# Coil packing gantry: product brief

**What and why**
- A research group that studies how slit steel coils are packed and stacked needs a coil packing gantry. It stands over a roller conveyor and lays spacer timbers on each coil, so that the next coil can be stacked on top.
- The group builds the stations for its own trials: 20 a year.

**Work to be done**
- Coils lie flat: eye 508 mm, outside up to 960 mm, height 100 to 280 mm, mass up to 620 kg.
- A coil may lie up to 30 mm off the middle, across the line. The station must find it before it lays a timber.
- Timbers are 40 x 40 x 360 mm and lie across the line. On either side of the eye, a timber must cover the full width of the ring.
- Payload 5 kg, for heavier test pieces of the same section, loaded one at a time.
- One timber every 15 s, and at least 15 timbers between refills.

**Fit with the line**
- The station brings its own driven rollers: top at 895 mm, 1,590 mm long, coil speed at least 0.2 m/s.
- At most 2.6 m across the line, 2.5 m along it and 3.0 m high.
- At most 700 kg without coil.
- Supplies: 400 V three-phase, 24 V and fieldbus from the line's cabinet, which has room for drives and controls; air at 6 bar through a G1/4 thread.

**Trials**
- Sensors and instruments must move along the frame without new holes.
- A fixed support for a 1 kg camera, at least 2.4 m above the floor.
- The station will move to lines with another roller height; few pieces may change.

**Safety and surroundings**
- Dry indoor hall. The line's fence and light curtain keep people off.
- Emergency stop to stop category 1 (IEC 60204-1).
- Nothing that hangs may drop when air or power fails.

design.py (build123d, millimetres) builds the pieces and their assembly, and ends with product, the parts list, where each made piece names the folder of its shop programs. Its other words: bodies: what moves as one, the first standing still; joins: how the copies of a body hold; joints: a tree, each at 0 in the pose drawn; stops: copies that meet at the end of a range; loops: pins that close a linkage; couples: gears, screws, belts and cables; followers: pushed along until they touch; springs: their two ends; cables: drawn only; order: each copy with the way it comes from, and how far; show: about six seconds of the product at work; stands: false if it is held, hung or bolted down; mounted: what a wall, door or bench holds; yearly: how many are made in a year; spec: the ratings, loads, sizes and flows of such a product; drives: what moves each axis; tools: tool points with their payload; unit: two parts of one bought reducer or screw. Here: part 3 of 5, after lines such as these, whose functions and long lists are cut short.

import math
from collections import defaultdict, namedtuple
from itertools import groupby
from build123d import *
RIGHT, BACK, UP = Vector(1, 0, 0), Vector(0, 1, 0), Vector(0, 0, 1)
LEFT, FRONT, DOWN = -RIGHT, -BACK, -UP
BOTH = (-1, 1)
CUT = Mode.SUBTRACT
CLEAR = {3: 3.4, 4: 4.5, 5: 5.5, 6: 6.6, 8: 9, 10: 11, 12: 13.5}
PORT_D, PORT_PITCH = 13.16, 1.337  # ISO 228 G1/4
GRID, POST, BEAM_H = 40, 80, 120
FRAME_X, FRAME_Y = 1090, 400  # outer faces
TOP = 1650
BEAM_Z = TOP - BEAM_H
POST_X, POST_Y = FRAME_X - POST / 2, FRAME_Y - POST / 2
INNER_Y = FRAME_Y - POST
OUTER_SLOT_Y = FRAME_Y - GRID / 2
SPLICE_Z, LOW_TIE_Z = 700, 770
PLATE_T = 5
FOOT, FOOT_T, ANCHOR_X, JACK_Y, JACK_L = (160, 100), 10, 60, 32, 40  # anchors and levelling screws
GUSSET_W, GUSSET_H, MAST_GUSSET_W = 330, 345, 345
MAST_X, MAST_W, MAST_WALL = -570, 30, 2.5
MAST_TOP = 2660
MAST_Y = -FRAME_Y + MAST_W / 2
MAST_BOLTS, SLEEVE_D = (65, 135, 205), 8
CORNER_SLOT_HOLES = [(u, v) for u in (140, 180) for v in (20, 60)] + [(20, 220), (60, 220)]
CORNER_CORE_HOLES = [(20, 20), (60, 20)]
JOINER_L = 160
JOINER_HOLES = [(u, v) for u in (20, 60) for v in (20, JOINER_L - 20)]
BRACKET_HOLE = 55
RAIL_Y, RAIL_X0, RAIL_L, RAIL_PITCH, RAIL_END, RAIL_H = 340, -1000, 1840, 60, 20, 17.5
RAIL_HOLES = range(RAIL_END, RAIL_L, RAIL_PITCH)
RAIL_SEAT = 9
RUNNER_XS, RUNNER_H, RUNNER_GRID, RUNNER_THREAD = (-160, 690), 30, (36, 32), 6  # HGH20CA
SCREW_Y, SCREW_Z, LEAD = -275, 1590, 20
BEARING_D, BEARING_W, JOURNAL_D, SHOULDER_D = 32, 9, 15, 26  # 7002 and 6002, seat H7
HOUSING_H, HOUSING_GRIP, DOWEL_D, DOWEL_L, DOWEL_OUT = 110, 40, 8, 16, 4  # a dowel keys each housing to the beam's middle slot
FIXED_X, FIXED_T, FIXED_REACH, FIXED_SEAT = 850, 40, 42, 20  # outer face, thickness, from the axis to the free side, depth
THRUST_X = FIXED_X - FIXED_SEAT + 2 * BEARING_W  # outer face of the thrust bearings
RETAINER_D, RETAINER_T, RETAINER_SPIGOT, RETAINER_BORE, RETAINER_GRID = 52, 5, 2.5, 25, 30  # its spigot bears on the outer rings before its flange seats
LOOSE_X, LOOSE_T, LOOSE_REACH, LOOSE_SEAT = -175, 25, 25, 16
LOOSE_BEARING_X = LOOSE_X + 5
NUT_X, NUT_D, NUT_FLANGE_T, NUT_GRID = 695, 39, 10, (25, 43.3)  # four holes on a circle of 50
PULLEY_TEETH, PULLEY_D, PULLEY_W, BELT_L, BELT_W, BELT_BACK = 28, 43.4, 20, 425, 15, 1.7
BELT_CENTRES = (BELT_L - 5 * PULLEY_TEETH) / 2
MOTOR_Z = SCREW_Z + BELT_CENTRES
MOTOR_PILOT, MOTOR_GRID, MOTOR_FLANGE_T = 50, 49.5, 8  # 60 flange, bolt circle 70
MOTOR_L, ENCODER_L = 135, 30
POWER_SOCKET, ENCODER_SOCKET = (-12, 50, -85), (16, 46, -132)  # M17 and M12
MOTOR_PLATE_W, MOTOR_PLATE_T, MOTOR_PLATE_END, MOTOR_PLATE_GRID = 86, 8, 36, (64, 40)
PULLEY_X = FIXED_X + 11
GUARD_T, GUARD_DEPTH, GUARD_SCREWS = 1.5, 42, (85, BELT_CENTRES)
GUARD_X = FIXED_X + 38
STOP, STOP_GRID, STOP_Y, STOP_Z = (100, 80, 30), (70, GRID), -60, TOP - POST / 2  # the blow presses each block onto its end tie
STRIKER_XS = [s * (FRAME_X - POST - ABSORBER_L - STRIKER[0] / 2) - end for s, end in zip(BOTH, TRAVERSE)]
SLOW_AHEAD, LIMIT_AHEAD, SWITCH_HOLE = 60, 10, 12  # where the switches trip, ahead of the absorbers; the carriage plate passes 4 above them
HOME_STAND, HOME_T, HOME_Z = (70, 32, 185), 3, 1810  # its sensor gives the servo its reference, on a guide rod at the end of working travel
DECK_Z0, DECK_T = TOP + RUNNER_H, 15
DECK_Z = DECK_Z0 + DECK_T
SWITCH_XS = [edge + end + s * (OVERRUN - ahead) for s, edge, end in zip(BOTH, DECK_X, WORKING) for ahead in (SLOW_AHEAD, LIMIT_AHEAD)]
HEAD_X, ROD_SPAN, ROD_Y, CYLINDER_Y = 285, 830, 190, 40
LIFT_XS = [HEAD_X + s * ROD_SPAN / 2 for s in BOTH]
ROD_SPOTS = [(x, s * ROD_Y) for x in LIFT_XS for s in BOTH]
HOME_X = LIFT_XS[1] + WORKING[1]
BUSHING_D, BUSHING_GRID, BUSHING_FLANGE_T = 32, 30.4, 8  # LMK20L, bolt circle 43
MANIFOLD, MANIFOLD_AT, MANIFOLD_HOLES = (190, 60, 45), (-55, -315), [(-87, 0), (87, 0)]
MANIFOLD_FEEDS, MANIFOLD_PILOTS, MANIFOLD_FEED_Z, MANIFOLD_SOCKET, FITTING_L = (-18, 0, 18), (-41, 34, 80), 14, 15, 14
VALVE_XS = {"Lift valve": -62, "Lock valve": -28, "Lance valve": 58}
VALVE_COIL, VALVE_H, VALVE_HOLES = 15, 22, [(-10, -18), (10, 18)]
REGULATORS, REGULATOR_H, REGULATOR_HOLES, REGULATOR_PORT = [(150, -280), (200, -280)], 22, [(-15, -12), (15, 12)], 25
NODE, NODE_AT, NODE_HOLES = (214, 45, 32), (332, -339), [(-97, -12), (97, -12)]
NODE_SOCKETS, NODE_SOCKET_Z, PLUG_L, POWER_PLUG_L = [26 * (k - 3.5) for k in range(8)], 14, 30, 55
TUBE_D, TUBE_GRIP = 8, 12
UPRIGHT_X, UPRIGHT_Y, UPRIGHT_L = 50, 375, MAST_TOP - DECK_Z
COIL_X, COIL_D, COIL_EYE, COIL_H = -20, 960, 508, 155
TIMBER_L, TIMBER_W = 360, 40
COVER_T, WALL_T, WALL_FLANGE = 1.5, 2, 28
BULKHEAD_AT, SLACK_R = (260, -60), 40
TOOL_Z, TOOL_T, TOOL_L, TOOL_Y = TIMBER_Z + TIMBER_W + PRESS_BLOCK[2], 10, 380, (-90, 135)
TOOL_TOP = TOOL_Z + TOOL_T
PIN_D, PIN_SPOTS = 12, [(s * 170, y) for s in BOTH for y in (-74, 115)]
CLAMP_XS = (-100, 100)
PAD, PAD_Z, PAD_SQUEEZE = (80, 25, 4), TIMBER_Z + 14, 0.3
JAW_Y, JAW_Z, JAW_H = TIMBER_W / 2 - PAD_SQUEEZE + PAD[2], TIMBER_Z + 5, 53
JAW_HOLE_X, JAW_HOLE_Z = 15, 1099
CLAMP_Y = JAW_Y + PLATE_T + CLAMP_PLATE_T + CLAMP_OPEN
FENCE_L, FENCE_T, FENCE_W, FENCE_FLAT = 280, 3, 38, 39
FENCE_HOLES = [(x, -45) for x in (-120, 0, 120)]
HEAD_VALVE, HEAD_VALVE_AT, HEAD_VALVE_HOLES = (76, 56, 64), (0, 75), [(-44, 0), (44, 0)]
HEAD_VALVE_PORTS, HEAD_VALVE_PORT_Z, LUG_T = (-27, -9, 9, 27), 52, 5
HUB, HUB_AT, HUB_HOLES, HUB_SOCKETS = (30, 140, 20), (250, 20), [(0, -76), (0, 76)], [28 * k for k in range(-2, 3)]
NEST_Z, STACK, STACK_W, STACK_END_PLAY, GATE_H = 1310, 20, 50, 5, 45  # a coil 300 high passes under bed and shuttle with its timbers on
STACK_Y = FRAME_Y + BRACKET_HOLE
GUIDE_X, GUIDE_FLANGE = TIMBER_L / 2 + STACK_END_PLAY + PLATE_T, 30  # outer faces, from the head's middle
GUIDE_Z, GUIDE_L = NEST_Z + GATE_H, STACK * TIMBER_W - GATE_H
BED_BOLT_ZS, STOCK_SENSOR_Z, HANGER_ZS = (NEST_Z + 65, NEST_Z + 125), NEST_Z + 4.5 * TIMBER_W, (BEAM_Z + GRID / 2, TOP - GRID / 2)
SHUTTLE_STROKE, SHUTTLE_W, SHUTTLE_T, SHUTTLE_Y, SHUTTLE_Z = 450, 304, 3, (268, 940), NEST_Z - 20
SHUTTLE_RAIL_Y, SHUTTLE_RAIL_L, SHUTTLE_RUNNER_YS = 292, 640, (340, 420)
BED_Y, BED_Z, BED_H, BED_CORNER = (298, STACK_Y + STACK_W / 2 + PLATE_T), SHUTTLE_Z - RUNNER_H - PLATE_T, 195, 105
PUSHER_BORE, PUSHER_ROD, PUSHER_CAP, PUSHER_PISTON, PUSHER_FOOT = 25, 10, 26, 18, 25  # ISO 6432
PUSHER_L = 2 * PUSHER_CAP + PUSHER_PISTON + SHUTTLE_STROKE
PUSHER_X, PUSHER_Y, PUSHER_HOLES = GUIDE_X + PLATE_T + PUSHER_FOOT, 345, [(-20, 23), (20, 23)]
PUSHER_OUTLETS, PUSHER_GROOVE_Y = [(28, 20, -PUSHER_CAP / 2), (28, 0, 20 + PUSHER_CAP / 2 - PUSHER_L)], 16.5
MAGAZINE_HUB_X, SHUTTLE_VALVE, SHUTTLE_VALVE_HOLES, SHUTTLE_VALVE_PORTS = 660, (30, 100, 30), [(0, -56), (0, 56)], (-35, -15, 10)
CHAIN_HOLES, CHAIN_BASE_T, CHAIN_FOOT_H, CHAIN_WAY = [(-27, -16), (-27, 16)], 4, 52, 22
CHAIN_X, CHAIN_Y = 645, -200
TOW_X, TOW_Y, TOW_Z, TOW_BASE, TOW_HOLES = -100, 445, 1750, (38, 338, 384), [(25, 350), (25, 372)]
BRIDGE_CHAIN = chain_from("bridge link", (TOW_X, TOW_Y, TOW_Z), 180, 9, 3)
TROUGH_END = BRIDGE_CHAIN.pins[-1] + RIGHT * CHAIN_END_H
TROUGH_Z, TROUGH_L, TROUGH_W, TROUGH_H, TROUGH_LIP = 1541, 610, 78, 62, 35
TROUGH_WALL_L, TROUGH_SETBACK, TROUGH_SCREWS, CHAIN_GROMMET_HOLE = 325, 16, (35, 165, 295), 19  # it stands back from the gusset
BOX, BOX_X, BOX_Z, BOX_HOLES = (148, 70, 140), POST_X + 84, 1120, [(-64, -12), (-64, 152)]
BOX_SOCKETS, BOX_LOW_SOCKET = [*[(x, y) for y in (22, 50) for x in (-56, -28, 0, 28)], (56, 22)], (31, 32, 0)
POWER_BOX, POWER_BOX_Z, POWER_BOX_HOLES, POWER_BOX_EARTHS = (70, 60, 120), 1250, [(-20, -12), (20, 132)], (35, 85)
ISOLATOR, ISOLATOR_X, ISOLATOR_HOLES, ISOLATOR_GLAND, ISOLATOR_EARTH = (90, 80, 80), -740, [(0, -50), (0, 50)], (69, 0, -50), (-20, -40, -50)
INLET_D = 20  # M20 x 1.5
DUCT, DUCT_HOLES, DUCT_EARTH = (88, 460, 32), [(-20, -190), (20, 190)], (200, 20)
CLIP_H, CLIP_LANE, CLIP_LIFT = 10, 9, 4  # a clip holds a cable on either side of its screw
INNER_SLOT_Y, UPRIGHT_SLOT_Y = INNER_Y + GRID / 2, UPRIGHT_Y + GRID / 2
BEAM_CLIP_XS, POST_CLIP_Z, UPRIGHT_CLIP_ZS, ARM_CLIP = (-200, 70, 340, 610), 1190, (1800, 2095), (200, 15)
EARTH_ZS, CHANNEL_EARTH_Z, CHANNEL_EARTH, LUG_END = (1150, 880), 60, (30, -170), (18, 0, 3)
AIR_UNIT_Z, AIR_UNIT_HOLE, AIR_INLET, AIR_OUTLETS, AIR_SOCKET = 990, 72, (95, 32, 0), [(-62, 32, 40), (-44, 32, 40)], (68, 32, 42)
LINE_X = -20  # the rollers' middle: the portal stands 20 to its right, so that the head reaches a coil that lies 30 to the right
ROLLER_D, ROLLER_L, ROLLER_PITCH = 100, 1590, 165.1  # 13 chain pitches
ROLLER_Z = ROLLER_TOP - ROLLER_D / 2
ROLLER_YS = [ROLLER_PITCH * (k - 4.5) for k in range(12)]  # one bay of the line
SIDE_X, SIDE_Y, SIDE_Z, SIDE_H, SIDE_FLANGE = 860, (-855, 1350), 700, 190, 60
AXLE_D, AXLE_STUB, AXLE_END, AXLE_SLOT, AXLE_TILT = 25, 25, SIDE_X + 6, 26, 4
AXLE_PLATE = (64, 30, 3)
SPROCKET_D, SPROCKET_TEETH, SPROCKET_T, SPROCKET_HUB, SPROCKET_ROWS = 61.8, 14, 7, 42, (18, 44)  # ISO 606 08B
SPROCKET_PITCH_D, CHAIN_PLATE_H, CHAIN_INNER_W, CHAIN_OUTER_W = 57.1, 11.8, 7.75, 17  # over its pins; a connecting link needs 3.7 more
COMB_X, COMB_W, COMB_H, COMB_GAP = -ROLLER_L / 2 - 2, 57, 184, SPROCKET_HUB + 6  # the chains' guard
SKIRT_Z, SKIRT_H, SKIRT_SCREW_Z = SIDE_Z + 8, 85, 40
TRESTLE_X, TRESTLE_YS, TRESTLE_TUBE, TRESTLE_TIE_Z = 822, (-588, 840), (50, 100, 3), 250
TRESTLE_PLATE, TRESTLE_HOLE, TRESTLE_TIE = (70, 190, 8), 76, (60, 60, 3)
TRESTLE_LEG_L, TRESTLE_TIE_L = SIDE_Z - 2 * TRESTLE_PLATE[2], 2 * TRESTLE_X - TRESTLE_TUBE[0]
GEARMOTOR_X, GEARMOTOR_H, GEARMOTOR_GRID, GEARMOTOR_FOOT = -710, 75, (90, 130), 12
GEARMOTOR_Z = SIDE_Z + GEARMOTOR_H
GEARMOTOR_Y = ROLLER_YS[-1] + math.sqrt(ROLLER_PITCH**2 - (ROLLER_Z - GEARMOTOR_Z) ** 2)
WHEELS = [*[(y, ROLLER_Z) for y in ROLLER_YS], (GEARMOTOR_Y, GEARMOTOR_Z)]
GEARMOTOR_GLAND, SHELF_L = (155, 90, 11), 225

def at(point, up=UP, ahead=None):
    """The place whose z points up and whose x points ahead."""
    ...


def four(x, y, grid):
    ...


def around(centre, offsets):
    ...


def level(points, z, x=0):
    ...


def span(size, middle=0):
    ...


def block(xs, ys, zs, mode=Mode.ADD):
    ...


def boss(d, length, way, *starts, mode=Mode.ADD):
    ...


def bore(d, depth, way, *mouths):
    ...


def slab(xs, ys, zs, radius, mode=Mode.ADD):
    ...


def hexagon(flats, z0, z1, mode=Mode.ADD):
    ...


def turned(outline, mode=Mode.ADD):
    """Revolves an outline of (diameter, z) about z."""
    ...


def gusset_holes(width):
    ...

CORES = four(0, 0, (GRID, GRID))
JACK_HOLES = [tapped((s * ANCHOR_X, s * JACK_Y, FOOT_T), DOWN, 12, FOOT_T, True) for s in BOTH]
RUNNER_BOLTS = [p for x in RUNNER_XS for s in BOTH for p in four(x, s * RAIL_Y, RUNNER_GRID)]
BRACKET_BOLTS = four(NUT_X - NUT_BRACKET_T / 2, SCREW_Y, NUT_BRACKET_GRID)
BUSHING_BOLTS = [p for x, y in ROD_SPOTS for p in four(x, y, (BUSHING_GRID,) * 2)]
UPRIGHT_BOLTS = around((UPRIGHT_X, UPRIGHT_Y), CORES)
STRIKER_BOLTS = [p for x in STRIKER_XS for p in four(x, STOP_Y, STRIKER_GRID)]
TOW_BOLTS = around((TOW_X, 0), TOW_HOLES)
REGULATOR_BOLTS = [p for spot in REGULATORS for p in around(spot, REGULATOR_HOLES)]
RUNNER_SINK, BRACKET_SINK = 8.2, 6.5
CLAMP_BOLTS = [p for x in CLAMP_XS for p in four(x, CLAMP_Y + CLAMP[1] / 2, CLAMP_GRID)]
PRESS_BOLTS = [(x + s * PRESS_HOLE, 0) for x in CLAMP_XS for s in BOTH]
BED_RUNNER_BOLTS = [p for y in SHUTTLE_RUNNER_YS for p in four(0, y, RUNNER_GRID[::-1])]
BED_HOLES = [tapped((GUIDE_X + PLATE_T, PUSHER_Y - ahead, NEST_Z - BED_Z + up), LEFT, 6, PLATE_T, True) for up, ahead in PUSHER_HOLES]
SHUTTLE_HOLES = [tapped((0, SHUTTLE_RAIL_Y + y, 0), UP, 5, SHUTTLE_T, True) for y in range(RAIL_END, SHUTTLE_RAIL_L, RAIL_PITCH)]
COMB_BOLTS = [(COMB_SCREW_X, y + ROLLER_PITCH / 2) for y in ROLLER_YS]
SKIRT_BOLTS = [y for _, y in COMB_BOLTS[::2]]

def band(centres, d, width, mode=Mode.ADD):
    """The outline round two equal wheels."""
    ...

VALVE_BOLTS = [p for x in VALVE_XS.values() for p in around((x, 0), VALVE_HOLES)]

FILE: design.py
def make_bus_node():
    length, width, height = NODE
    with BuildPart() as node:
        slab(span(length), span(width), (0, height), 4)
        boss(14, 7, UP, *[(x, 0, height) for x in (-55, -20, 15)])  # capped address switches
        bore(12, 10, FRONT, *[(x, width / 2, NODE_SOCKET_Z) for x in NODE_SOCKETS])
        bore(CLEAR[4], height, UP, *NODE_HOLES)
    return node.part


def make_clamp_valves():
    length, width, height = HEAD_VALVE
    with BuildPart() as valves:
        slab(span(length + 24), span(width), (0, LUG_T), 3)
        slab(span(length), span(width), (0, height), 3)
        boss(11, FITTING_L, BACK, *[(x, width / 2, HEAD_VALVE_PORT_Z) for x in HEAD_VALVE_PORTS])
        boss(11, FITTING_L, FRONT, *[(s * (HEAD_X - BULKHEAD_AT[0]), -width / 2, HEAD_VALVE_PORT_Z) for s in BOTH])
        bore(CLEAR[4], LUG_T, UP, *HEAD_VALVE_HOLES)
    return valves.part


def make_sensor_hub():
    with BuildPart() as hub:
        slab(span(HUB[0]), span(HUB[1] + 24), (0, LUG_T), 4)
        slab(span(HUB[0]), span(HUB[1]), (0, HUB[2]), 4)
        bore(12, 10, DOWN, *[(0, y, HUB[2]) for y in HUB_SOCKETS])
        bore(CLEAR[4], LUG_T, UP, *HUB_HOLES)
    return hub.part


def make_plug():
    with BuildPart() as plug:
        turned([(0, -7), (12, -7), (12, 0), (14.5, 0), (14.5, 10), (13, 10), (13, 20), (9, PLUG_L), (0, PLUG_L)])
    return plug.part


def make_power_plug():
    with BuildPart() as plug:
        turned([(0, -7), (17, -7), (17, 0), (21, 0), (21, 18), (19, 18), (19, 42), (14, POWER_PLUG_L), (0, POWER_PLUG_L)])
    return plug.part


def make_grommet(inside, neck, wall):
    lip = neck + 2.5
    with BuildPart() as grommet:
        turned([(inside, 1.5), (lip, 1.5), (lip, 0), (neck, 0), (neck, -wall), (lip, -wall), (neck - 1, -wall - 3), (inside, -wall - 3)])
    return grommet.part


def make_mast_plug():
    spigot = MAST_W - 2 * MAST_WALL + 0.8
    with BuildPart() as plug:
        slab(span(MAST_W), span(MAST_W), (0, 5), MAST_WALL)
        slab(span(spigot), span(spigot), (-15, 0), 3)
    return plug.part


def make_cable_clip():
    with BuildPart() as clip:
        slab(span(14), span(30), (0, CLIP_H), 2)
        with BuildSketch(Plane.YZ), GridLocations(2 * CLIP_LANE, 0, 2, 1):
            SlotCenterToCenter(2 * CLIP_LIFT, TUBE_D, rotation=90)
        extrude(amount=7, both=True, mode=CUT)
        bore(CLEAR[5], CLIP_H, UP, (0, 0))
    return clip.part


def make_earth_lug():
    with BuildPart() as lug:
        boss(10, 1, UP, (0, 0))
        block((0, 10), span(5), (0, 1))
        boss(5.6, 11, LEFT, LUG_END)
        bore(5.3, 1, UP, (0, 0))
    return lug.part


def make_bulkhead_union():
    with BuildPart() as union:
        turned([(0, -16), (12, -16), (12, 0), (13, 0), (13, 16), (0, 16)])
        hexagon(17, 0, 6)
        bore(4, 32, UP, (0, 0, -16))
    return union.part


def make_connector_box():  # a stock box with its panel sockets and wiring, as one piece
    width, depth, height = BOX
    with BuildPart() as box:
        slab(span(width), (0, depth), (0, height), 3)
        block(span(width), (0, PLATE_T), (-24, height + 24))
        bore(CLEAR[8], PLATE_T, BACK, *[(x, 0, z) for x, z in BOX_HOLES])
        bore(12, 10, DOWN, *[(*p, height) for p in BOX_SOCKETS])
        bore(12, 10, UP, BOX_LOW_SOCKET)
        bore(22, 18, FRONT, (0, depth, height / 2))
        block((width / 2, width / 2 + 24), span(43, depth / 2), span(93, height / 2))  # socket of the cabinet's cable
        block((width / 2 + 8, width / 2 + 24), span(35, depth / 2), span(85, height / 2), CUT)
    return box.part


def make_power_box():  # a stock box with its socket, gland and terminals, as one piece
    width, depth, height = POWER_BOX
    with BuildPart() as box:
        slab(span(width), (0, depth), (0, height), 3)
        block(span(width), (0, PLATE_T), (-24, height + 24))
        boss(24, 26, DOWN, (0, depth - 20, 0))  # gland of the cabinet's cable
        bore(CLEAR[8], PLATE_T, BACK, *[(x, 0, z) for x, z in POWER_BOX_HOLES])
        bore(17, 10, DOWN, (0, depth / 2, height))
        bore(5, 12, LEFT, *[(width / 2, depth / 2, z) for z in POWER_BOX_EARTHS])
    return box.part


def make_isolator():  # with its handle and gland, as one piece
    length, width, height = ISOLATOR
    with BuildPart() as isolator:
        slab(span(length), span(width), (-height, 0), 4)
        slab(span(30), span(width + 40), (-LUG_T, 0), 4)
        boss(48, 8, LEFT, (-length / 2, 0, -height / 2))
        block((-length / 2 - 26, -length / 2), span(10), span(44, -height / 2))
        boss(22, 24, LEFT, ISOLATOR_GLAND)
        bore(INLET_D, 12, UP, (0, 0, -height))
        bore(CLEAR[5], LUG_T, DOWN, *ISOLATOR_HOLES)
        bore(5, 12, BACK, ISOLATOR_EARTH)
    return isolator.part


def make_power_inlet():
    """Takes the cabinet's cable."""
    with BuildPart() as inlet:
        boss(INLET_D, 9, DOWN, (0, 0))
        slab(span(27), span(27), (0, 25), 3)
        slab(span(21), span(21), (10, 25), 1, CUT)
    return inlet.part


def make_stop_button():
    with BuildPart() as button:
        turned([(0, -15), (22, -15), (22, 0), (30, 0), (30, 12), (20, 12), (20, 20), (40, 20), (40, 28), (30, 34), (0, 34)])
    return button.part


def make_air_unit():
    """Shut-off valve, filter regulator with its gauge, and soft-start dump valve."""
    x, y, z = AIR_SOCKET
    with BuildPart() as unit:
        block(span(64), (0, PLATE_T), (-20, AIR_UNIT_HOLE + 12))
        slab(span(150), (PLATE_T, 58), span(50), 4)
        boss(40, 90, DOWN, (0, y, -25))
        boss(34, 34, UP, (0, y, 25))
        boss(40, 16, BACK, (0, 58, 0))
        block((x - 26, x), span(26, y), (25, z + 13))
        boss(20, 20, LEFT, AIR_INLET)
        bore(PORT_D, 11, LEFT, AIR_INLET)
        boss(14, 20, DOWN, *AIR_OUTLETS)
        bore(12, 10, LEFT, AIR_SOCKET)
        bore(CLEAR[8], PLATE_T, BACK, *[(slot, 0, AIR_UNIT_HOLE) for slot in span(GRID)])
    return unit.part


def make_beacon():
    with BuildPart() as beacon:
        with BuildSketch(Plane.XZ):
            with BuildLine():
                Polyline((0, 210), (0, -16), (4, -16), (4, 0), (28, 0), (28, 14), (46, 20), (46, 100))
                RadiusArc((46, 100), (56, 190), 410)
                RadiusArc((56, 190), (38, 210), -18)
                Line((38, 210), (0, 210))
            make_face()
        revolve(axis=Axis.Z)
    return beacon.part


# Bought parts of the conveyor, and the work


def make_roller():
    half = ROLLER_L / 2
    with BuildPart() as roller:
        turned([(25.1, -half), (ROLLER_D - 8, -half), (ROLLER_D, 4 - half), (ROLLER_D, half - 4), (ROLLER_D - 8, half), (25.1, half),
                (25.1, half - 30), (82, half - 30), (82, 30 - half), (25.1, 30 - half)])
    return roller.part


def make_roller_axle():
    shoulder = SIDE_X - PLATE_T
    with BuildPart() as axle:
        boss(AXLE_D, AXLE_END + shoulder, UP, (0, 0, -AXLE_END))
        boss(12, AXLE_STUB, UP, (0, 0, shoulder))
        for s in BOTH:
            boss(32, 5, DOWN * s, (0, 0, s * (ROLLER_L / 2 - 30.1)))
    return axle.part


def make_sprocket(shaft):
    length = SPROCKET_ROWS[1] + SPROCKET_T
    with BuildPart() as sprocket:
        with BuildSketch(*[Plane.XY.offset(z) for z in SPROCKET_ROWS]):
            Circle(SPROCKET_D / 2)
            with PolarLocations(SPROCKET_PITCH_D / 2, SPROCKET_TEETH):
                Circle(4.35, mode=CUT)
        extrude(amount=SPROCKET_T / 2, both=True)
        boss(SPROCKET_HUB, length, UP, (0, 0))
        bore(shaft, length, UP, (0, 0))
    return sprocket.part


def make_roller_chain():  # its side plates straddle the teeth, without single links
    with BuildPart() as chain:
        band(ROLLER_PITCH, SPROCKET_PITCH_D + CHAIN_PLATE_H, CHAIN_OUTER_W)
        band(ROLLER_PITCH, SPROCKET_PITCH_D - CHAIN_PLATE_H, CHAIN_OUTER_W, CUT)
        band(ROLLER_PITCH, SPROCKET_D + 0.1, CHAIN_INNER_W, CUT)
    return chain.part


def make_gear_motor():
    with BuildPart() as motor:
        slab(span(120), span(156), (0, GEARMOTOR_FOOT), 6)
        slab(span(130), span(104), (0, 135), 14)
        boss(138, 230, RIGHT, (65, 0, GEARMOTOR_H))
        block((110, 200), (60, 112), span(80, GEARMOTOR_H))  # terminal box
        boss(22, 24, UP, GEARMOTOR_GLAND)
        boss(76, 17, LEFT, (-65, 0, GEARMOTOR_H))  # output boss, which covers the guard's slot
        bore(CLEAR[8], GEARMOTOR_FOOT, UP, *four(0, 0, GEARMOTOR_GRID))
        bore(25.1, 118, RIGHT, (-82, 0, GEARMOTOR_H))
        bore(82, 20.2, RIGHT, (-20.1, 0, GEARMOTOR_H))
    return motor.part


def make_gear_motor_shaft():
    with BuildPart() as shaft:
        boss(25, 171, LEFT, (35, 0, GEARMOTOR_H))
        boss(80, 20, RIGHT, (-20, 0, GEARMOTOR_H))
    return shaft.part


def make_coil():
    with BuildPart() as coil:
        turned([(COIL_EYE, 0), (COIL_D, 0), (COIL_D, COIL_H), (COIL_EYE, COIL_H)])
        fillet(coil.edges().filter_by(GeomType.CIRCLE), 10)
    return coil.part


def make_timber():
    with BuildPart() as timber:
        block(span(TIMBER_L), span(TIMBER_W), (0, TIMBER_W))
    return timber.part


# Where each copy lies, what carries it, and its step in the order of assembly

places, bodies, joins, order = defaultdict(list), defaultdict(list, frame=[]), [], []
profiles = []  # for each slotted profile: its place, its box, its body, and the list of its slot nuts
SCREW_KINDS = {"Cap screw": "ISO4762", "Button screw": "ISO7380", "Countersunk screw": "ISO10642", "Hex bolt": "ISO4017", "Set screw": "ISO4026"}
FAR = 3000


def copy(body, piece, place):
    places[piece].append(place)
    bodies[body].append(f"{piece}-{len(places[piece])}")
    return bodies[body][-1]


def bring(steps, names, way=UP, travel=FAR, then=None):
    """One step. Seen from its place, a copy leaves along way, and if that isn't enough, then along another."""
    steps.append({"put": names, "path": [way * travel, then * FAR]} if then else {"put": names, "from": way, "travel": travel})
    return names


def put(steps, body, piece, spots, *path):
    return bring(steps, [copy(body, piece, place) for place in spots], *path)


def fasten(steps, body, piece, points, way, clear=5):
    """Screws, nuts and plugs, which come along their own axis."""
    length = int(piece.rpartition("x")[2]) if piece.startswith(tuple(SCREW_KINDS)) else 20
    return put(steps, body, piece, [at(p, way) for p in points], way, length + clear)


def install(steps, name, group, *path):
    steps.append({"group": name, "steps": group})
    bring(steps, ["@" + name], *path)


def loaded(body, piece, place, length, height=POST):
    """The steps that slide a profile's slot nuts in from its end."""
    steps, nuts = [], []
    put(steps, body, piece, [place])
    bring(steps, nuts, Plane(place).z_dir, length + GRID)
    profiles.append((Plane(place), (POST, height, length), body, nuts))
    return steps


def in_slot(piece, point, way):
    """A nut in the slot of the profile whose face the point lies on, if there is one."""
    for plane, (w, h, length), body, nuts in profiles:
        local = plane.to_local_coords(Vector(point) - way)
        if abs(local.X) < w / 2 and abs(local.Y) < h / 2 and 0 < local.Z < length:
            return nuts.append(copy(body, piece, at(point, way, plane.z_dir)))


def into_slots(steps, piece, points, way, grip=PLATE_T, m=8, clear=5, body="frame"):
    """Screws through a part of thickness grip, each with its slot nut."""
    for point in points:
        in_slot(f"Slot nut M{m}", point, way)
    return fasten(steps, body, piece, [Vector(p) + way * grip for p in points], way, clear)


def lay_plate(piece, corner, u, v, out, holes):
    """Lays a flat plate on the portal, turned over if its place asks for that, and screws it to the slots."""
    corner, normal = Vector(corner), u.cross(v)
    put(order, "frame", piece, [at(corner + out * (PLATE_T if normal.dot(out) < 0 else 0), normal, u)], out)
    into_slots(order, "Cap screw M8x16", [corner + u * a + v * b for a, b in holes], out)


def clinch(steps, sheet, m, points, way, body="head"):
    """Self-clinching nuts: the sheet flows into their undercut, which is left off."""
    joins.extend([nut, sheet, "press"] for nut in fasten(steps, body, f"Clinch nut M{m}", points, way))


def clip_on(body, points, out, along):
    put(order, body, "Cable clip", [at(p, out, along) for p in points], out, 15)
    into_slots(order, "Button screw M5x20", points, out, CLIP_H, 5, body=body)


def hang_chain(chain):
    for k, (pin, angle) in enumerate(zip(chain.pins, chain.angles), 1):
        order.append({"put": [copy(f"{chain.name} {k}", "Chain link", Pos(pin) * Rot(0, -angle, 0))], "in_place": "opened"})


ISOLATOR_AT = Vector(LINE_X + ISOLATOR_X, GEARMOTOR_Y, SIDE_Z - TRESTLE_PLATE[2])

def build_conveyor():
    t = TRESTLE_PLATE[2]
    for k, y in enumerate(TRESTLE_YS, 1):  # MIG welded
        steps = []
        tie, = put(steps, "frame", "Trestle tie", [at((LINE_X - TRESTLE_TIE_L / 2, y, TRESTLE_TIE_Z), RIGHT, BACK)])
        for s in BOTH:
            leg, = put(steps, "frame", "Trestle leg", [Pos(LINE_X + s * TRESTLE_X, y, t)], RIGHT * s)
            foot, = put(steps, "frame", "Trestle plate", [Pos(LINE_X + s * TRESTLE_X, y, 0)], DOWN)
            cap, = put(steps, "frame", "Trestle plate", [Pos(LINE_X + s * TRESTLE_X, y, SIDE_Z - t)])
            joins.extend([other, leg, "weld"] for other in (tie, foot, cap))
        install(order, f"trestle {k}", steps)
    put(order, "frame", "Left channel", [Pos(LINE_X - SIDE_X, 0, SIDE_Z)])
    put(order, "frame", "Right channel", [Pos(LINE_X + SIDE_X, 0, SIDE_Z)])
    put(order, "frame", "Motor shelf", [Pos(LINE_X - SIDE_X, GEARMOTOR_Y, SIDE_Z - t)], BACK)
    seats = [(s * TRESTLE_X, y) for s in BOTH for y in TRESTLE_YS] + [(-TRESTLE_X, GEARMOTOR_Y)]
    bolts = [(LINE_X + x, y + s * TRESTLE_HOLE) for x, y in seats for s in BOTH]
    fasten(order, "frame", "Hex bolt M10x30", level(bolts, SIDE_Z - t), DOWN)
    fasten(order, "frame", "Lock nut M10", level(bolts, SIDE_Z + PLATE_T), UP)
    for k, y in enumerate(ROLLER_YS, 1):
        place = at((LINE_X, y, ROLLER_Z), LEFT)
        sprocket = copy(f"roller {k}", "Roller sprocket", place * Pos(0, 0, ROLLER_L / 2))
        order.append({"put": [copy("frame", "Roller axle", place), copy(f"roller {k}", "Roller", place), sprocket],
                      "turn": {"at": (LINE_X + PLATE_T - SIDE_X, y, ROLLER_Z + AXLE_D / 2), "axis": FRONT, "angle": AXLE_TILT},
                      "path": [RIGHT.rotate(Axis.Y, -AXLE_TILT) * 90, UP * FAR]})
    put(order, "frame", "Axle plate", [at((LINE_X - SIDE_X, y, ROLLER_Z), LEFT, BACK) for y in ROLLER_YS], LEFT, 30)
    fasten(order, "frame", "Lock nut M12", [(LINE_X - SIDE_X - AXLE_PLATE[2], y, ROLLER_Z) for y in ROLLER_YS], LEFT)
    place = Pos(LINE_X + GEARMOTOR_X, GEARMOTOR_Y, SIDE_Z)
    sprocket = copy("conveyor shaft", "Motor sprocket", at((LINE_X - ROLLER_L / 2, GEARMOTOR_Y, GEARMOTOR_Z), LEFT))
    bring(order, [copy("frame", "Gear motor", place), copy("conveyor shaft", "Gear motor shaft", place), sprocket], BACK)
    fasten(order, "frame", "Cap screw M8x20", level(four(LINE_X + GEARMOTOR_X, GEARMOTOR_Y, GEARMOTOR_GRID), SIDE_Z + GEARMOTOR_FOOT), UP)
    put(order, "frame", "Isolator", [Pos(ISOLATOR_AT)], DOWN, 100)
    fasten(order, "frame", "Cap screw M5x12", [ISOLATOR_AT + (*p, -LUG_T) for p in ISOLATOR_HOLES], DOWN, 80)
    fasten(order, "frame", "Power inlet", [ISOLATOR_AT + DOWN * ISOLATOR[2]], DOWN)
    wheels = [Vector(LINE_X, y, z) for y, z in WHEELS]
    for k, (a, b) in enumerate(zip(wheels, wheels[1:])):
        chain = copy("frame", "Roller chain", at(a + LEFT * (ROLLER_L / 2 + SPROCKET_ROWS[k % 2]), LEFT, b - a))
        order.append({"put": [chain], "in_place": "opened"})
    steps = []
    guard, = put(steps, "frame", "Chain guard", [Pos(LINE_X + COMB_X, 0, SIDE_Z + SIDE_H)])
    clinch(steps, guard, 4, [(LINE_X + COMB_X - GUARD_T, y, SKIRT_Z + SKIRT_SCREW_Z) for y in SKIRT_BOLTS], LEFT, "frame")
    install(order, "chain guard", steps, RIGHT, 1, UP)
    fasten(order, "frame", "Button screw M5x8", level(COMB_BOLTS, SIDE_Z + SIDE_H + GUARD_T, LINE_X), UP)
    put(order, "frame", "Guard skirt", [at((LINE_X + COMB_X, 0, SKIRT_Z), RIGHT, BACK)], RIGHT, 2, FRONT)
    fasten(order, "frame", "Button screw M4x10", [(LINE_X + COMB_X + GUARD_T, y, SKIRT_Z + SKIRT_SCREW_Z) for y in SKIRT_BOLTS], RIGHT)


def build_portal():
    corners = [(a, b) for a in BOTH for b in BOTH]
    for k, (a, b) in enumerate(corners, 1):
        x, y = a * POST_X, b * POST_Y
        steps = loaded("frame", "Leg", Pos(x, y, FOOT_T), SPLICE_Z - FOOT_T)
        put(steps, "frame", "Foot plate", [Pos(x, y, 0)], DOWN)
        fasten(steps, "frame", "Countersunk screw M8x30", level(around((x, y), CORES), 0), DOWN)
        jacks = around((x, y), [(hole.at.X, hole.at.Y) for hole in JACK_HOLES])
        fasten(steps, "frame", "Nut M12", level(jacks, FOOT_T), UP)
        fasten(steps, "frame", "Hex bolt M12x40", level(jacks, JACK_L), UP)
        install(order, f"leg {k}", steps)
        corner, faces = Vector(a * FRAME_X, b * FRAME_Y, SPLICE_Z - JOINER_L / 2), ((LEFT * a, BACK * b), (FRONT * b, RIGHT * a))
        for along, out in faces:  # the two plates stand up from the leg and locate the post
            lay_plate("Joining plate", corner, along, UP, out, JOINER_HOLES[::2])
        install(order, f"post {k}", loaded("frame", "Post", Pos(x, y, SPLICE_Z), BEAM_Z - SPLICE_Z))
        for along, out in faces:
            into_slots(order, "Cap screw M8x16", [corner + along * u + UP * v for u, v in JOINER_HOLES[1::2]], out)
    for k, a in enumerate(BOTH, 1):
        install(order, f"lower tie {k}", loaded("frame", "Tie", at((a * POST_X, -INNER_Y, LOW_TIE_Z), BACK, RIGHT), 2 * INNER_Y), RIGHT * a)
        for b in BOTH:
            corner, inward = Vector(a * POST_X, b * INNER_Y, LOW_TIE_Z - POST / 2), FRONT * b
            put(order, "frame", "Tie bracket", [at(corner, DOWN, inward)], RIGHT * a)
            for along, out in ((inward, DOWN), (DOWN, inward)):
                into_slots(order, "Cap screw M8x16", [corner + along * BRACKET_HOLE + RIGHT * x for x in span(GRID)], out)
    for k, b in enumerate(BOTH, 1):
        install(order, f"beam {k}", loaded("frame", "Beam", at((-FRAME_X, b * POST_Y, TOP - BEAM_H / 2), RIGHT, BACK), 2 * FRAME_X, BEAM_H))
        for a in BOTH:
            piece, width = ("Mast gusset", MAST_GUSSET_W) if a == b == -1 else ("Gusset", GUSSET_W)
            lay_plate(piece, (a * FRAME_X, b * FRAME_Y, TOP), LEFT * a, DOWN, BACK * b, gusset_holes(width))
    for k, a in enumerate(BOTH, 1):
        install(order, f"upper tie {k}", loaded("frame", "Tie", at((a * POST_X, -INNER_Y, TOP - POST / 2), BACK, RIGHT), 2 * INNER_Y))
        for b in BOTH:
            corner = Vector(a * FRAME_X, b * FRAME_Y, TOP)
            lay_plate("Corner plate", corner, FRONT * b, DOWN, RIGHT * a, CORNER_SLOT_HOLES)
            fasten(order, "frame", "Cap screw M8x20", [corner + (a * PLATE_T, -b * u, -v) for u, v in CORNER_CORE_HOLES], RIGHT * a)
            lay_plate("Joining plate", corner, LEFT * a, FRONT * b, UP, JOINER_HOLES[(a, b) == (1, -1):])  # the beacon's stud takes one hole
    into_slots(order, "Beacon", [(FRAME_X - GRID / 2, -OUTER_SLOT_Y, TOP)], UP)
    put(order, "frame", "Mast", [Pos(MAST_X, MAST_Y, TOP)])
    fasten(order, "frame", "Spacer sleeve", [(MAST_X, MAST_WALL - FRAME_Y, TOP + z) for z in MAST_BOLTS], BACK, 15)
    fasten(order, "frame", "Cap screw M5x45", [(MAST_X, -FRAME_Y - PLATE_T, TOP + z) for z in MAST_BOLTS], FRONT)
    fasten(order, "frame", "Lock nut M5", [(MAST_X, MAST_WALL + MAST_W - FRAME_Y, TOP + z) for z in MAST_BOLTS], BACK)
    plug, = put(order, "frame", "Mast plug", [Pos(MAST_X, MAST_Y, MAST_TOP)])
    joins.append([plug, "Mast-1", "press"])


POWER_BOX_AT = at((FRAME_X, POST_Y, POWER_BOX_Z), UP, FRONT)
BOX_STUDS = [(POWER_BOX_AT * Pos(POWER_BOX[0] / 2, POWER_BOX[1] / 2, z)).position for z in POWER_BOX_EARTHS]
POWER_SOCKET_AT = (POWER_BOX_AT * Pos(0, POWER_BOX[1] / 2, POWER_BOX[2])).position
AIR_UNIT_AT = Vector(POST_X, FRAME_Y, AIR_UNIT_Z)
# Protective earth, in pairs of lugs: power box to portal, portal to right channel, isolator to left channel, power box to cable tray
EARTH_LUGS = [
    at(BOX_STUDS[0], FRONT, DOWN), at((FRAME_X, INNER_SLOT_Y, EARTH_ZS[0]), RIGHT, UP),
    at((FRAME_X - POST, INNER_SLOT_Y, EARTH_ZS[1]), LEFT, DOWN), at((LINE_X + SIDE_X, INNER_SLOT_Y, SIDE_Z + CHANNEL_EARTH_Z), RIGHT, UP),
    at(ISOLATOR_AT + ISOLATOR_EARTH, FRONT, LEFT), at((LINE_X + CHANNEL_EARTH[0] - SIDE_X, GEARMOTOR_Y + CHANNEL_EARTH[1], SIDE_Z), DOWN, BACK),
    at(BOX_STUDS[1], FRONT, UP), at((POST_X + DUCT[0] / 2, DUCT_EARTH[0], TOP + DUCT_EARTH[1]), RIGHT, BACK),
]
BOX_PLUGS = {"Bus plug": BOX_SOCKETS[:1], "Encoder plug": BOX_SOCKETS[1:2], "Plug": BOX_SOCKETS[2:]}


def build_supply():
    put(order, "frame", "Connector box", [Pos(BOX_X, FRAME_Y, BOX_Z)], BACK)
    into_slots(order, "Cap screw M8x16", [(BOX_X + x, FRAME_Y, BOX_Z + z) for x, z in BOX_HOLES], BACK)
    fasten(order, "frame", "Stop button", [(BOX_X, FRAME_Y + BOX[1], BOX_Z + BOX[2] / 2)], BACK)
    for plug, sockets in BOX_PLUGS.items():
        fasten(order, "frame", plug, level(around((BOX_X, FRAME_Y), sockets), BOX_Z + BOX[2]), UP)
    fasten(order, "frame", "Plug", [Vector(BOX_X, FRAME_Y, BOX_Z) + BOX_LOW_SOCKET], DOWN)
    put(order, "frame", "Power box", [POWER_BOX_AT], RIGHT)
    into_slots(order, "Cap screw M8x16", [(POWER_BOX_AT * Pos(x, 0, z)).position for x, z in POWER_BOX_HOLES], RIGHT)
    fasten(order, "frame", "Servo plug", [POWER_SOCKET_AT], UP)
    put(order, "frame", "Cable tray", [Pos(POST_X, 0, TOP)])
    into_slots(order, "Button screw M5x10", level(DUCT_HOLES, TOP, POST_X), UP, GUARD_T, 5)
    clip_on("frame", [(x, OUTER_SLOT_Y, BEAM_Z) for x in BEAM_CLIP_XS], DOWN, RIGHT)
    clip_on("frame", [(POST_X - GRID / 2, FRAME_Y, POST_CLIP_Z)], BACK, UP)
    for lug in EARTH_LUGS:  # the boxes and the channels are tapped, and the tray has a nut
        put(order, "frame", "Earth lug", [lug], Plane(lug).z_dir, 15)
        into_slots(order, "Button screw M5x10", [lug.position], Plane(lug).z_dir, 1, 5)
    fasten(order, "frame", "Lock nut M5", [EARTH_LUGS[-1].position + LEFT * GUARD_T], LEFT)
    put(order, "frame", "Air unit", [Pos(AIR_UNIT_AT)], BACK)
    into_slots(order, "Cap screw M8x16", [(x, FRAME_Y, AIR_UNIT_Z + AIR_UNIT_HOLE) for x in span(GRID, POST_X)], BACK)
    fasten(order, "frame", "Plug", [AIR_UNIT_AT + AIR_SOCKET], RIGHT)


def on_screw(x, z=SCREW_Z):
    return at((x, SCREW_Y, z), RIGHT, BACK)


def across(x, z, grid):
    return [(x, *p) for p in four(SCREW_Y, z, grid)]


HOME_SENSOR_AT = at((HOME_X, -OUTER_SLOT_Y, HOME_Z), FRONT)


def build_traverse():
    def bearing(kind, x, way):
        bring(steps, [copy("frame", f"{kind} outer ring", on_screw(x)), copy("ball screw", f"{kind} inner ring", on_screw(x))], way)

    def dowel(x, housing):
        pin, = fasten(steps, "frame", "Dowel", [(x, DOWEL_L - DOWEL_OUT - INNER_Y, SCREW_Z)], FRONT)
        joins.append([pin, housing, "press"])

    for s in BOTH:  # the front rail is set to a straightedge, and the rear one to it with a dial gauge
        in_slot("Slot strip", (RAIL_X0, s * RAIL_Y, TOP), UP)
        put(order, "frame", "Rail", [Pos(RAIL_X0, s * RAIL_Y, TOP)])
        fasten(order, "frame", "Cap screw M5x20", [(RAIL_X0 + x, s * RAIL_Y, TOP + RAIL_SEAT) for x in RAIL_HOLES], UP)
        for x in RUNNER_XS:
            put(order, "carriage", "Runner block", [Pos(x, s * RAIL_Y, TOP)], RIGHT, RAIL_X0 + RAIL_L + 60 - x, UP)
    steps, housing_xs = [], (FIXED_X - FIXED_T / 2, LOOSE_X + LOOSE_T / 2)
    bring(steps, [copy("ball screw", "Ball screw", on_screw(FIXED_X)), copy("carriage", "Ball nut", on_screw(NUT_X))])
    put(steps, "carriage", "Nut bracket", [on_screw(NUT_X)], LEFT)
    fasten(steps, "carriage", "Cap screw M5x20", across(NUT_X + NUT_FLANGE_T, SCREW_Z, NUT_GRID), RIGHT)
    dowel(housing_xs[0], *put(steps, "frame", "Fixed housing", [on_screw(FIXED_X)], RIGHT))
    for k in (2, 1):
        bearing("Thrust bearing", THRUST_X - k * BEARING_W, RIGHT)
    put(steps, "ball screw", "Bearing nut", [on_screw(THRUST_X)], RIGHT)
    put(steps, "frame", "Bearing retainer", [on_screw(THRUST_X)], RIGHT)
    fasten(steps, "frame", "Cap screw M4x12", across(THRUST_X + RETAINER_SPIGOT + RETAINER_T, SCREW_Z, (RETAINER_GRID,) * 2), RIGHT)
    dowel(housing_xs[1], *put(steps, "frame", "End housing", [at((LOOSE_X, SCREW_Y, SCREW_Z), LEFT, BACK)], LEFT))
    bearing("Bearing", LOOSE_BEARING_X, LEFT)
    put(steps, "ball screw", "Circlip", [on_screw(LOOSE_BEARING_X - 1)], LEFT)
    install(order, "screw unit", steps, BACK, 60, UP)
    into_slots(order, "Cap screw M8x50", [(x, -INNER_Y, SCREW_Z + s * GRID) for x in housing_xs for s in BOTH], BACK, HOUSING_GRIP, clear=100)
    for k, s in enumerate(BOTH, 1):
        steps, face, inward = [], s * (FRAME_X - POST), LEFT * s
        place = at((face, STOP_Y, STOP_Z), inward, BACK)
        put(steps, "frame", "Stop block", [place])
        bring(steps, [copy("frame", "Shock absorber", place), copy(f"absorber {k}", "Absorber rod", place)], inward)
        put(steps, "frame", "Absorber nut", [place * Pos(0, 0, STOP[2])], inward)
        install(order, f"end stop {k}", steps, inward, 30, UP)
        into_slots(order, "Cap screw M8x40", [(face, *p) for p in four(STOP_Y, STOP_Z, STOP_GRID)], inward, STOP[2])
    put(order, "frame", "Limit switch", [Pos(x, OUTER_SLOT_Y, TOP) for x in SWITCH_XS])
    into_slots(order, "Cap screw M5x20", [(x + s * SWITCH_HOLE, OUTER_SLOT_Y, TOP) for x in SWITCH_XS for s in BOTH], UP, RAIL_SEAT, 5)
    steps = []
    put(steps, "frame", "Sensor stand", [Pos(HOME_X, -FRAME_Y, TOP)])
    fasten(steps, "frame", "Thin nut M12", [(HOME_X, -FRAME_Y, HOME_Z)], FRONT)
    put(steps, "frame", "Photo sensor", [HOME_SENSOR_AT], FRONT)
    fasten(steps, "frame", "Thin nut M12", [(HOME_X, HOME_T - FRAME_Y, HOME_Z)], BACK)
    install(order, "sensor stand", steps)
    into_slots(order, "Button screw M5x12", [(x, -OUTER_SLOT_Y, TOP) for x in span(GRID, HOME_X)], UP, HOME_T, 5)


MOTOR_AT = on_screw(FIXED_X, MOTOR_Z)
MOTOR_SOCKETS = [(MOTOR_AT * Pos(socket)).position for socket in (POWER_SOCKET, ENCODER_SOCKET)]


def build_drive():
    put(order, "frame", "Motor plate", [at((FIXED_X + MOTOR_PLATE_T, SCREW_Y, SCREW_Z), LEFT, FRONT)], RIGHT, 60)
    fasten(order, "frame", "Cap screw M6x20", across(FIXED_X + MOTOR_PLATE_T, SCREW_Z, MOTOR_PLATE_GRID), RIGHT)
    bring(order, [copy("frame", "Servo motor", MOTOR_AT), copy("servo rotor", "Servo rotor", MOTOR_AT)], LEFT, 60, UP)
    put(order, "frame", "Cap screw M5x16", [at(p, LEFT) for p in across(FIXED_X - MOTOR_FLANGE_T, MOTOR_Z, (MOTOR_GRID,) * 2)], LEFT, MOTOR_L + 55)
    for plug, socket in zip(("Servo plug", "Encoder plug"), MOTOR_SOCKETS):
        fasten(order, "frame", plug, [socket], RIGHT)
    for body, name, z, shaft in (("ball screw", "Screw", SCREW_Z, 12), ("servo rotor", "Motor", MOTOR_Z, 14)):
        put(order, body, f"{name} key", [on_screw(FIXED_X, z)], UP, 40)
        put(order, body, f"{name} pulley", [on_screw(PULLEY_X, z)], RIGHT, 60)
        put(order, body, "Set screw M4x10", [at((PULLEY_X + PULLEY_W / 2, SCREW_Y + shaft / 2 + 10, z), BACK)], BACK, 40)
    belt = copy("frame", "Timing belt", at((PULLEY_X + PULLEY_W / 2, SCREW_Y, SCREW_Z), RIGHT, UP))
    order.append({"put": [belt], "in_place": "wound"})  # hung on the motor's pulley and slid onto the plain one
    put(order, "frame", "Belt guard", [at((GUARD_X, SCREW_Y, SCREW_Z + BELT_CENTRES / 2), LEFT, UP)], RIGHT, 60)
    for s in BOTH:
        y = SCREW_Y + s * (MOTOR_PLATE_W / 2 + GUARD_T)
        fasten(order, "frame", "Button screw M4x10", [(FIXED_X + MOTOR_PLATE_T / 2, y, SCREW_Z + z) for z in GUARD_SCREWS], BACK * s)


PUSHER_AT = at((HEAD_X + PUSHER_X, PUSHER_Y, NEST_Z), FRONT, RIGHT)
PUSHER_REEDS = [PUSHER_AT * at((0, PUSHER_GROOVE_Y, z), way, RIGHT) for z, way in ((-PUSHER_CAP, DOWN), (PUSHER_CAP - PUSHER_L, UP))]
STOCK_SENSOR_AT = at((HEAD_X + GUIDE_X - PLATE_T, STACK_Y, STOCK_SENSOR_Z), RIGHT)
MAGAZINE_HUB_AT, SHUTTLE_VALVE_AT = (at((MAGAZINE_HUB_X, FRAME_Y, z), BACK, UP) for z in HANGER_ZS[::-1])


def build_magazine():
    steps, shuttle = [], []
    put(shuttle, "shuttle", "Shuttle", [Pos(HEAD_X, 0, SHUTTLE_Z)])
    put(shuttle, "shuttle", "Shuttle rail", [at((HEAD_X, SHUTTLE_RAIL_Y, SHUTTLE_Z), DOWN, BACK)], DOWN)
    fasten(shuttle, "shuttle", "Cap screw M5x12", [(HEAD_X, hole.at.Y, SHUTTLE_Z - RAIL_SEAT) for hole in SHUTTLE_HOLES], DOWN)
    for y in SHUTTLE_RUNNER_YS[::-1]:
        put(shuttle, "frame", "Runner block", [at((HEAD_X, y, SHUTTLE_Z), DOWN, BACK)], FRONT)
    put(steps, "frame", "Magazine bed", [Pos(HEAD_X, 0, BED_Z)])
    install(steps, "shuttle", shuttle)
    fasten(steps, "frame", "Button screw M5x10", level(BED_RUNNER_BOLTS, BED_Z, HEAD_X), DOWN)
    barrel, _ = bring(steps, [copy("frame", "Shuttle cylinder", PUSHER_AT), copy("shuttle", "Shuttle rod", PUSHER_AT)], BACK)
    fasten(steps, "frame", "Cap screw M6x10", [hole.at + (HEAD_X + PLATE_T, 0, BED_Z) for hole in BED_HOLES], RIGHT)
    fasten(steps, "shuttle", "Rod nut M10", [(HEAD_X + PUSHER_X, SHUTTLE_Y[0], NEST_Z)], FRONT)
    joins.extend([reed, barrel, "clamp"] for reed in put(steps, "frame", "Reed switch", PUSHER_REEDS))
    for s, guide in zip(BOTH, ("Left guide", "Right guide")):
        face, out = HEAD_X + s * GUIDE_X, RIGHT * s
        put(steps, "frame", guide, [at((face, STACK_Y, GUIDE_Z), -out, UP)])
        put(steps, "frame", "Magazine bracket", [at((face, FRAME_Y, TOP - BEAM_H / 2), BACK, out)], out)
        fasten(steps, "frame", "Cap screw M8x10", [(face + s * PLATE_T, STACK_Y, z) for z in BED_BOLT_ZS + HANGER_ZS], out)
    put(steps, "frame", "Photo sensor", [STOCK_SENSOR_AT], RIGHT)
    put(steps, "frame", "Thin nut M12", [STOCK_SENSOR_AT * Pos(0, 0, PLATE_T)], RIGHT)
    install(order, "magazine", steps, BACK)
    into_slots(order, "Cap screw M8x16", [(HEAD_X + s * (GUIDE_X + BRACKET_HOLE), FRAME_Y, z) for s in BOTH for z in HANGER_ZS], BACK)
    for piece, place, holes in (("Sensor hub", MAGAZINE_HUB_AT, HUB_HOLES), ("Shuttle valve", SHUTTLE_VALVE_AT, SHUTTLE_VALVE_HOLES)):
        put(order, "frame", piece, [place], BACK)
        into_slots(order, "Cap screw M4x16", [(place * Pos(*p)).position for p in holes], BACK, LUG_T, 4)
    fasten(order, "frame", "Plug", [(MAGAZINE_HUB_AT * Pos(0, y, HUB[2])).position for y in HUB_SOCKETS], BACK)
    fasten(order, "frame", "Plug", [(SHUTTLE_VALVE_AT * Pos(0, -SHUTTLE_VALVE_PORTS[0], SHUTTLE_VALVE[2])).position], BACK)


def build_bridge_chain():
    steps, tow = [], at((TOW_X, TOW_Y, TOW_Z), LEFT, UP)
    put(steps, "frame", "Chain trough", [Pos(TROUGH_END.X, FRAME_Y, TROUGH_Z)])
    put(steps, "frame", "Chain grommet", [at(TROUGH_END, LEFT)], LEFT)
    end = at(TROUGH_END, LEFT, DOWN)
    put(steps, "frame", "Chain end", [end], LEFT)
    fasten(steps, "frame", "Cap screw M4x8", [(end * Pos(*p, CHAIN_BASE_T)).position for p in CHAIN_HOLES], LEFT)
    install(order, "trough", steps, BACK)
    into_slots(order, "Button screw M5x12", [(TROUGH_END.X - x, FRAME_Y, BEAM_Z + BEAM_H / 2) for x in TROUGH_SCREWS], BACK, WALL_T, 5)
    put(order, "carriage", "Tow bracket", [Pos(TOW_X, 0, DECK_Z)])
    fasten(order, "carriage", "Cap screw M5x12", level(TOW_BOLTS, DECK_Z + WALL_T), UP)
    put(order, "carriage", "Chain grommet", [tow], LEFT, 20)
    put(order, "carriage", "Chain foot", [tow], LEFT, 20)
    fasten(order, "carriage", "Cap screw M4x8", [(tow * Pos(*p, CHAIN_BASE_T)).position for p in CHAIN_HOLES], LEFT)
    hang_chain(BRIDGE_CHAIN)


def build_carriage():
    def screw(piece, points, z, way=UP):
        fasten(order, "carriage", piece, level(points, z), way)

    steps = build_upright()
    put(steps, "carriage", "Carriage plate", [Pos(0, 0, 0)], DOWN)
    fasten(steps, "carriage", "Cap screw M8x35", level(UPRIGHT_BOLTS, DECK_Z0), DOWN)
    put(steps, "carriage", "Striker", [Pos(x, STOP_Y, DECK_Z0) for x in STRIKER_XS], DOWN)
    fasten(steps, "carriage", "Cap screw M8x35", level(STRIKER_BOLTS, DECK_Z), UP)
    install(order, "carriage", steps, LEFT, 100, UP)
    screw("Cap screw M5x12", RUNNER_BOLTS, DECK_Z - RUNNER_SINK)
    screw("Cap screw M6x20", BRACKET_BOLTS, DECK_Z - BRACKET_SINK)
    put(order, "carriage", "Ball bushing", [Pos(x, y, DECK_Z) for x, y in ROD_SPOTS])
    screw("Cap screw M5x20", BUSHING_BOLTS, DECK_Z + BUSHING_FLANGE_T)
    put(order, "carriage", "Valve manifold", [Pos(*MANIFOLD_AT, DECK_Z)])
    screw("Cap screw M5x55", around(MANIFOLD_AT, MANIFOLD_HOLES), DECK_Z + MANIFOLD[2])
    for valve, x in VALVE_XS.items():
        put(order, "carriage", valve, [Pos(MANIFOLD_AT[0] + x, MANIFOLD_AT[1], DECK_Z + MANIFOLD[2])])
    screw("Cap screw M4x30", around(MANIFOLD_AT, VALVE_BOLTS), DECK_Z + MANIFOLD[2] + VALVE_H)
    screw("Plug", around(MANIFOLD_AT, [(MANIFOLD_SOCKET, 0)]), DECK_Z + MANIFOLD[2])
    put(order, "carriage", "Regulator", [Pos(*p, DECK_Z) for p in REGULATORS])
    screw("Cap screw M4x30", REGULATOR_BOLTS, DECK_Z + REGULATOR_H)
    put(order, "carriage", "Bus node", [Pos(*NODE_AT, DECK_Z)])
    screw("Cap screw M4x40", around(NODE_AT, NODE_HOLES), DECK_Z + NODE[2])
    for plug, xs in (("Bus plug", NODE_SOCKETS[:1]), ("Plug", NODE_SOCKETS[1:])):
        screw(plug, around(NODE_AT, [(x, NODE[1] / 2) for x in xs]), DECK_Z + NODE_SOCKET_Z, BACK)
    put(order, "carriage", "Chain foot", [Pos(CHAIN_X, CHAIN_Y, DECK_Z)])
    screw("Cap screw M4x12", around((CHAIN_X, CHAIN_Y), CHAIN_HOLES), DECK_Z + CHAIN_BASE_T)
    for s in BOTH:
        clip_on("carriage", [(UPRIGHT_X + s * POST / 2, UPRIGHT_SLOT_Y, z) for z in UPRIGHT_CLIP_ZS], RIGHT * s, UP)
    put(order, "carriage", "Cylinder riser", [Pos(x, CYLINDER_Y, DECK_Z) for x in LIFT_XS])


def build_gripper():
    steps = []
    put(steps, "tool", "Tool plate", [Pos(HEAD_X, 0, TOOL_Z)])
    put(steps, "tool", "Fence", [Pos(HEAD_X, 0, TOOL_Z)], DOWN)
    fasten(steps, "tool", "Cap screw M6x12", level(FENCE_HOLES, TOOL_Z - FENCE_T, HEAD_X), DOWN)
    for k, x in enumerate([HEAD_X + x for x in CLAMP_XS], 1):
        clamp, body, place = [], f"jaw {k}", Pos(x, CLAMP_Y, TOOL_Z)
        bring(clamp, [copy("tool", "Clamp body", place), copy(body, "Clamp slide", place)])
        jaw, = put(clamp, body, "Jaw", [at((x, JAW_Y, JAW_Z), BACK, LEFT)], FRONT)
        fasten(clamp, body, "Button screw M5x12", [(x + s * JAW_HOLE_X, JAW_Y, JAW_HOLE_Z) for s in BOTH], FRONT)
        pad, = put(clamp, body, "Jaw pad", [at((x, JAW_Y, PAD_Z), FRONT, RIGHT)], FRONT)
        joins.append([pad, jaw, "glue"])
        install(steps, f"clamp {k}", clamp, DOWN)
    fasten(steps, "tool", "Cap screw M5x16", level(CLAMP_BOLTS, TOOL_TOP, HEAD_X), UP)
    put(steps, "tool", "Press block", [Pos(HEAD_X + x, 0, TOOL_Z) for x in CLAMP_XS], DOWN)
    fasten(steps, "tool", "Cap screw M5x20", level(PRESS_BOLTS, TOOL_TOP, HEAD_X), UP)
    put(steps, "tool", "Photo sensor", [Pos(HEAD_X, 0, TOOL_Z - 12)])
    put(steps, "tool", "Thin nut M12", [Pos(HEAD_X, 0, TOOL_TOP)])
    pins = [Pos(*p) for p in level(PIN_SPOTS, TOOL_TOP, HEAD_X)]
    shafts = put(steps, "tool", "Float pin", pins)
    fasten(steps, "tool", "Cap screw M6x20", level(PIN_SPOTS, TOOL_Z, HEAD_X), DOWN)
    joins.extend([cushion, shaft, "press"] for cushion, shaft in zip(put(steps, "tool", "Float cushion", pins), shafts))
    put(steps, "tool", "Float spring", pins)
    return steps
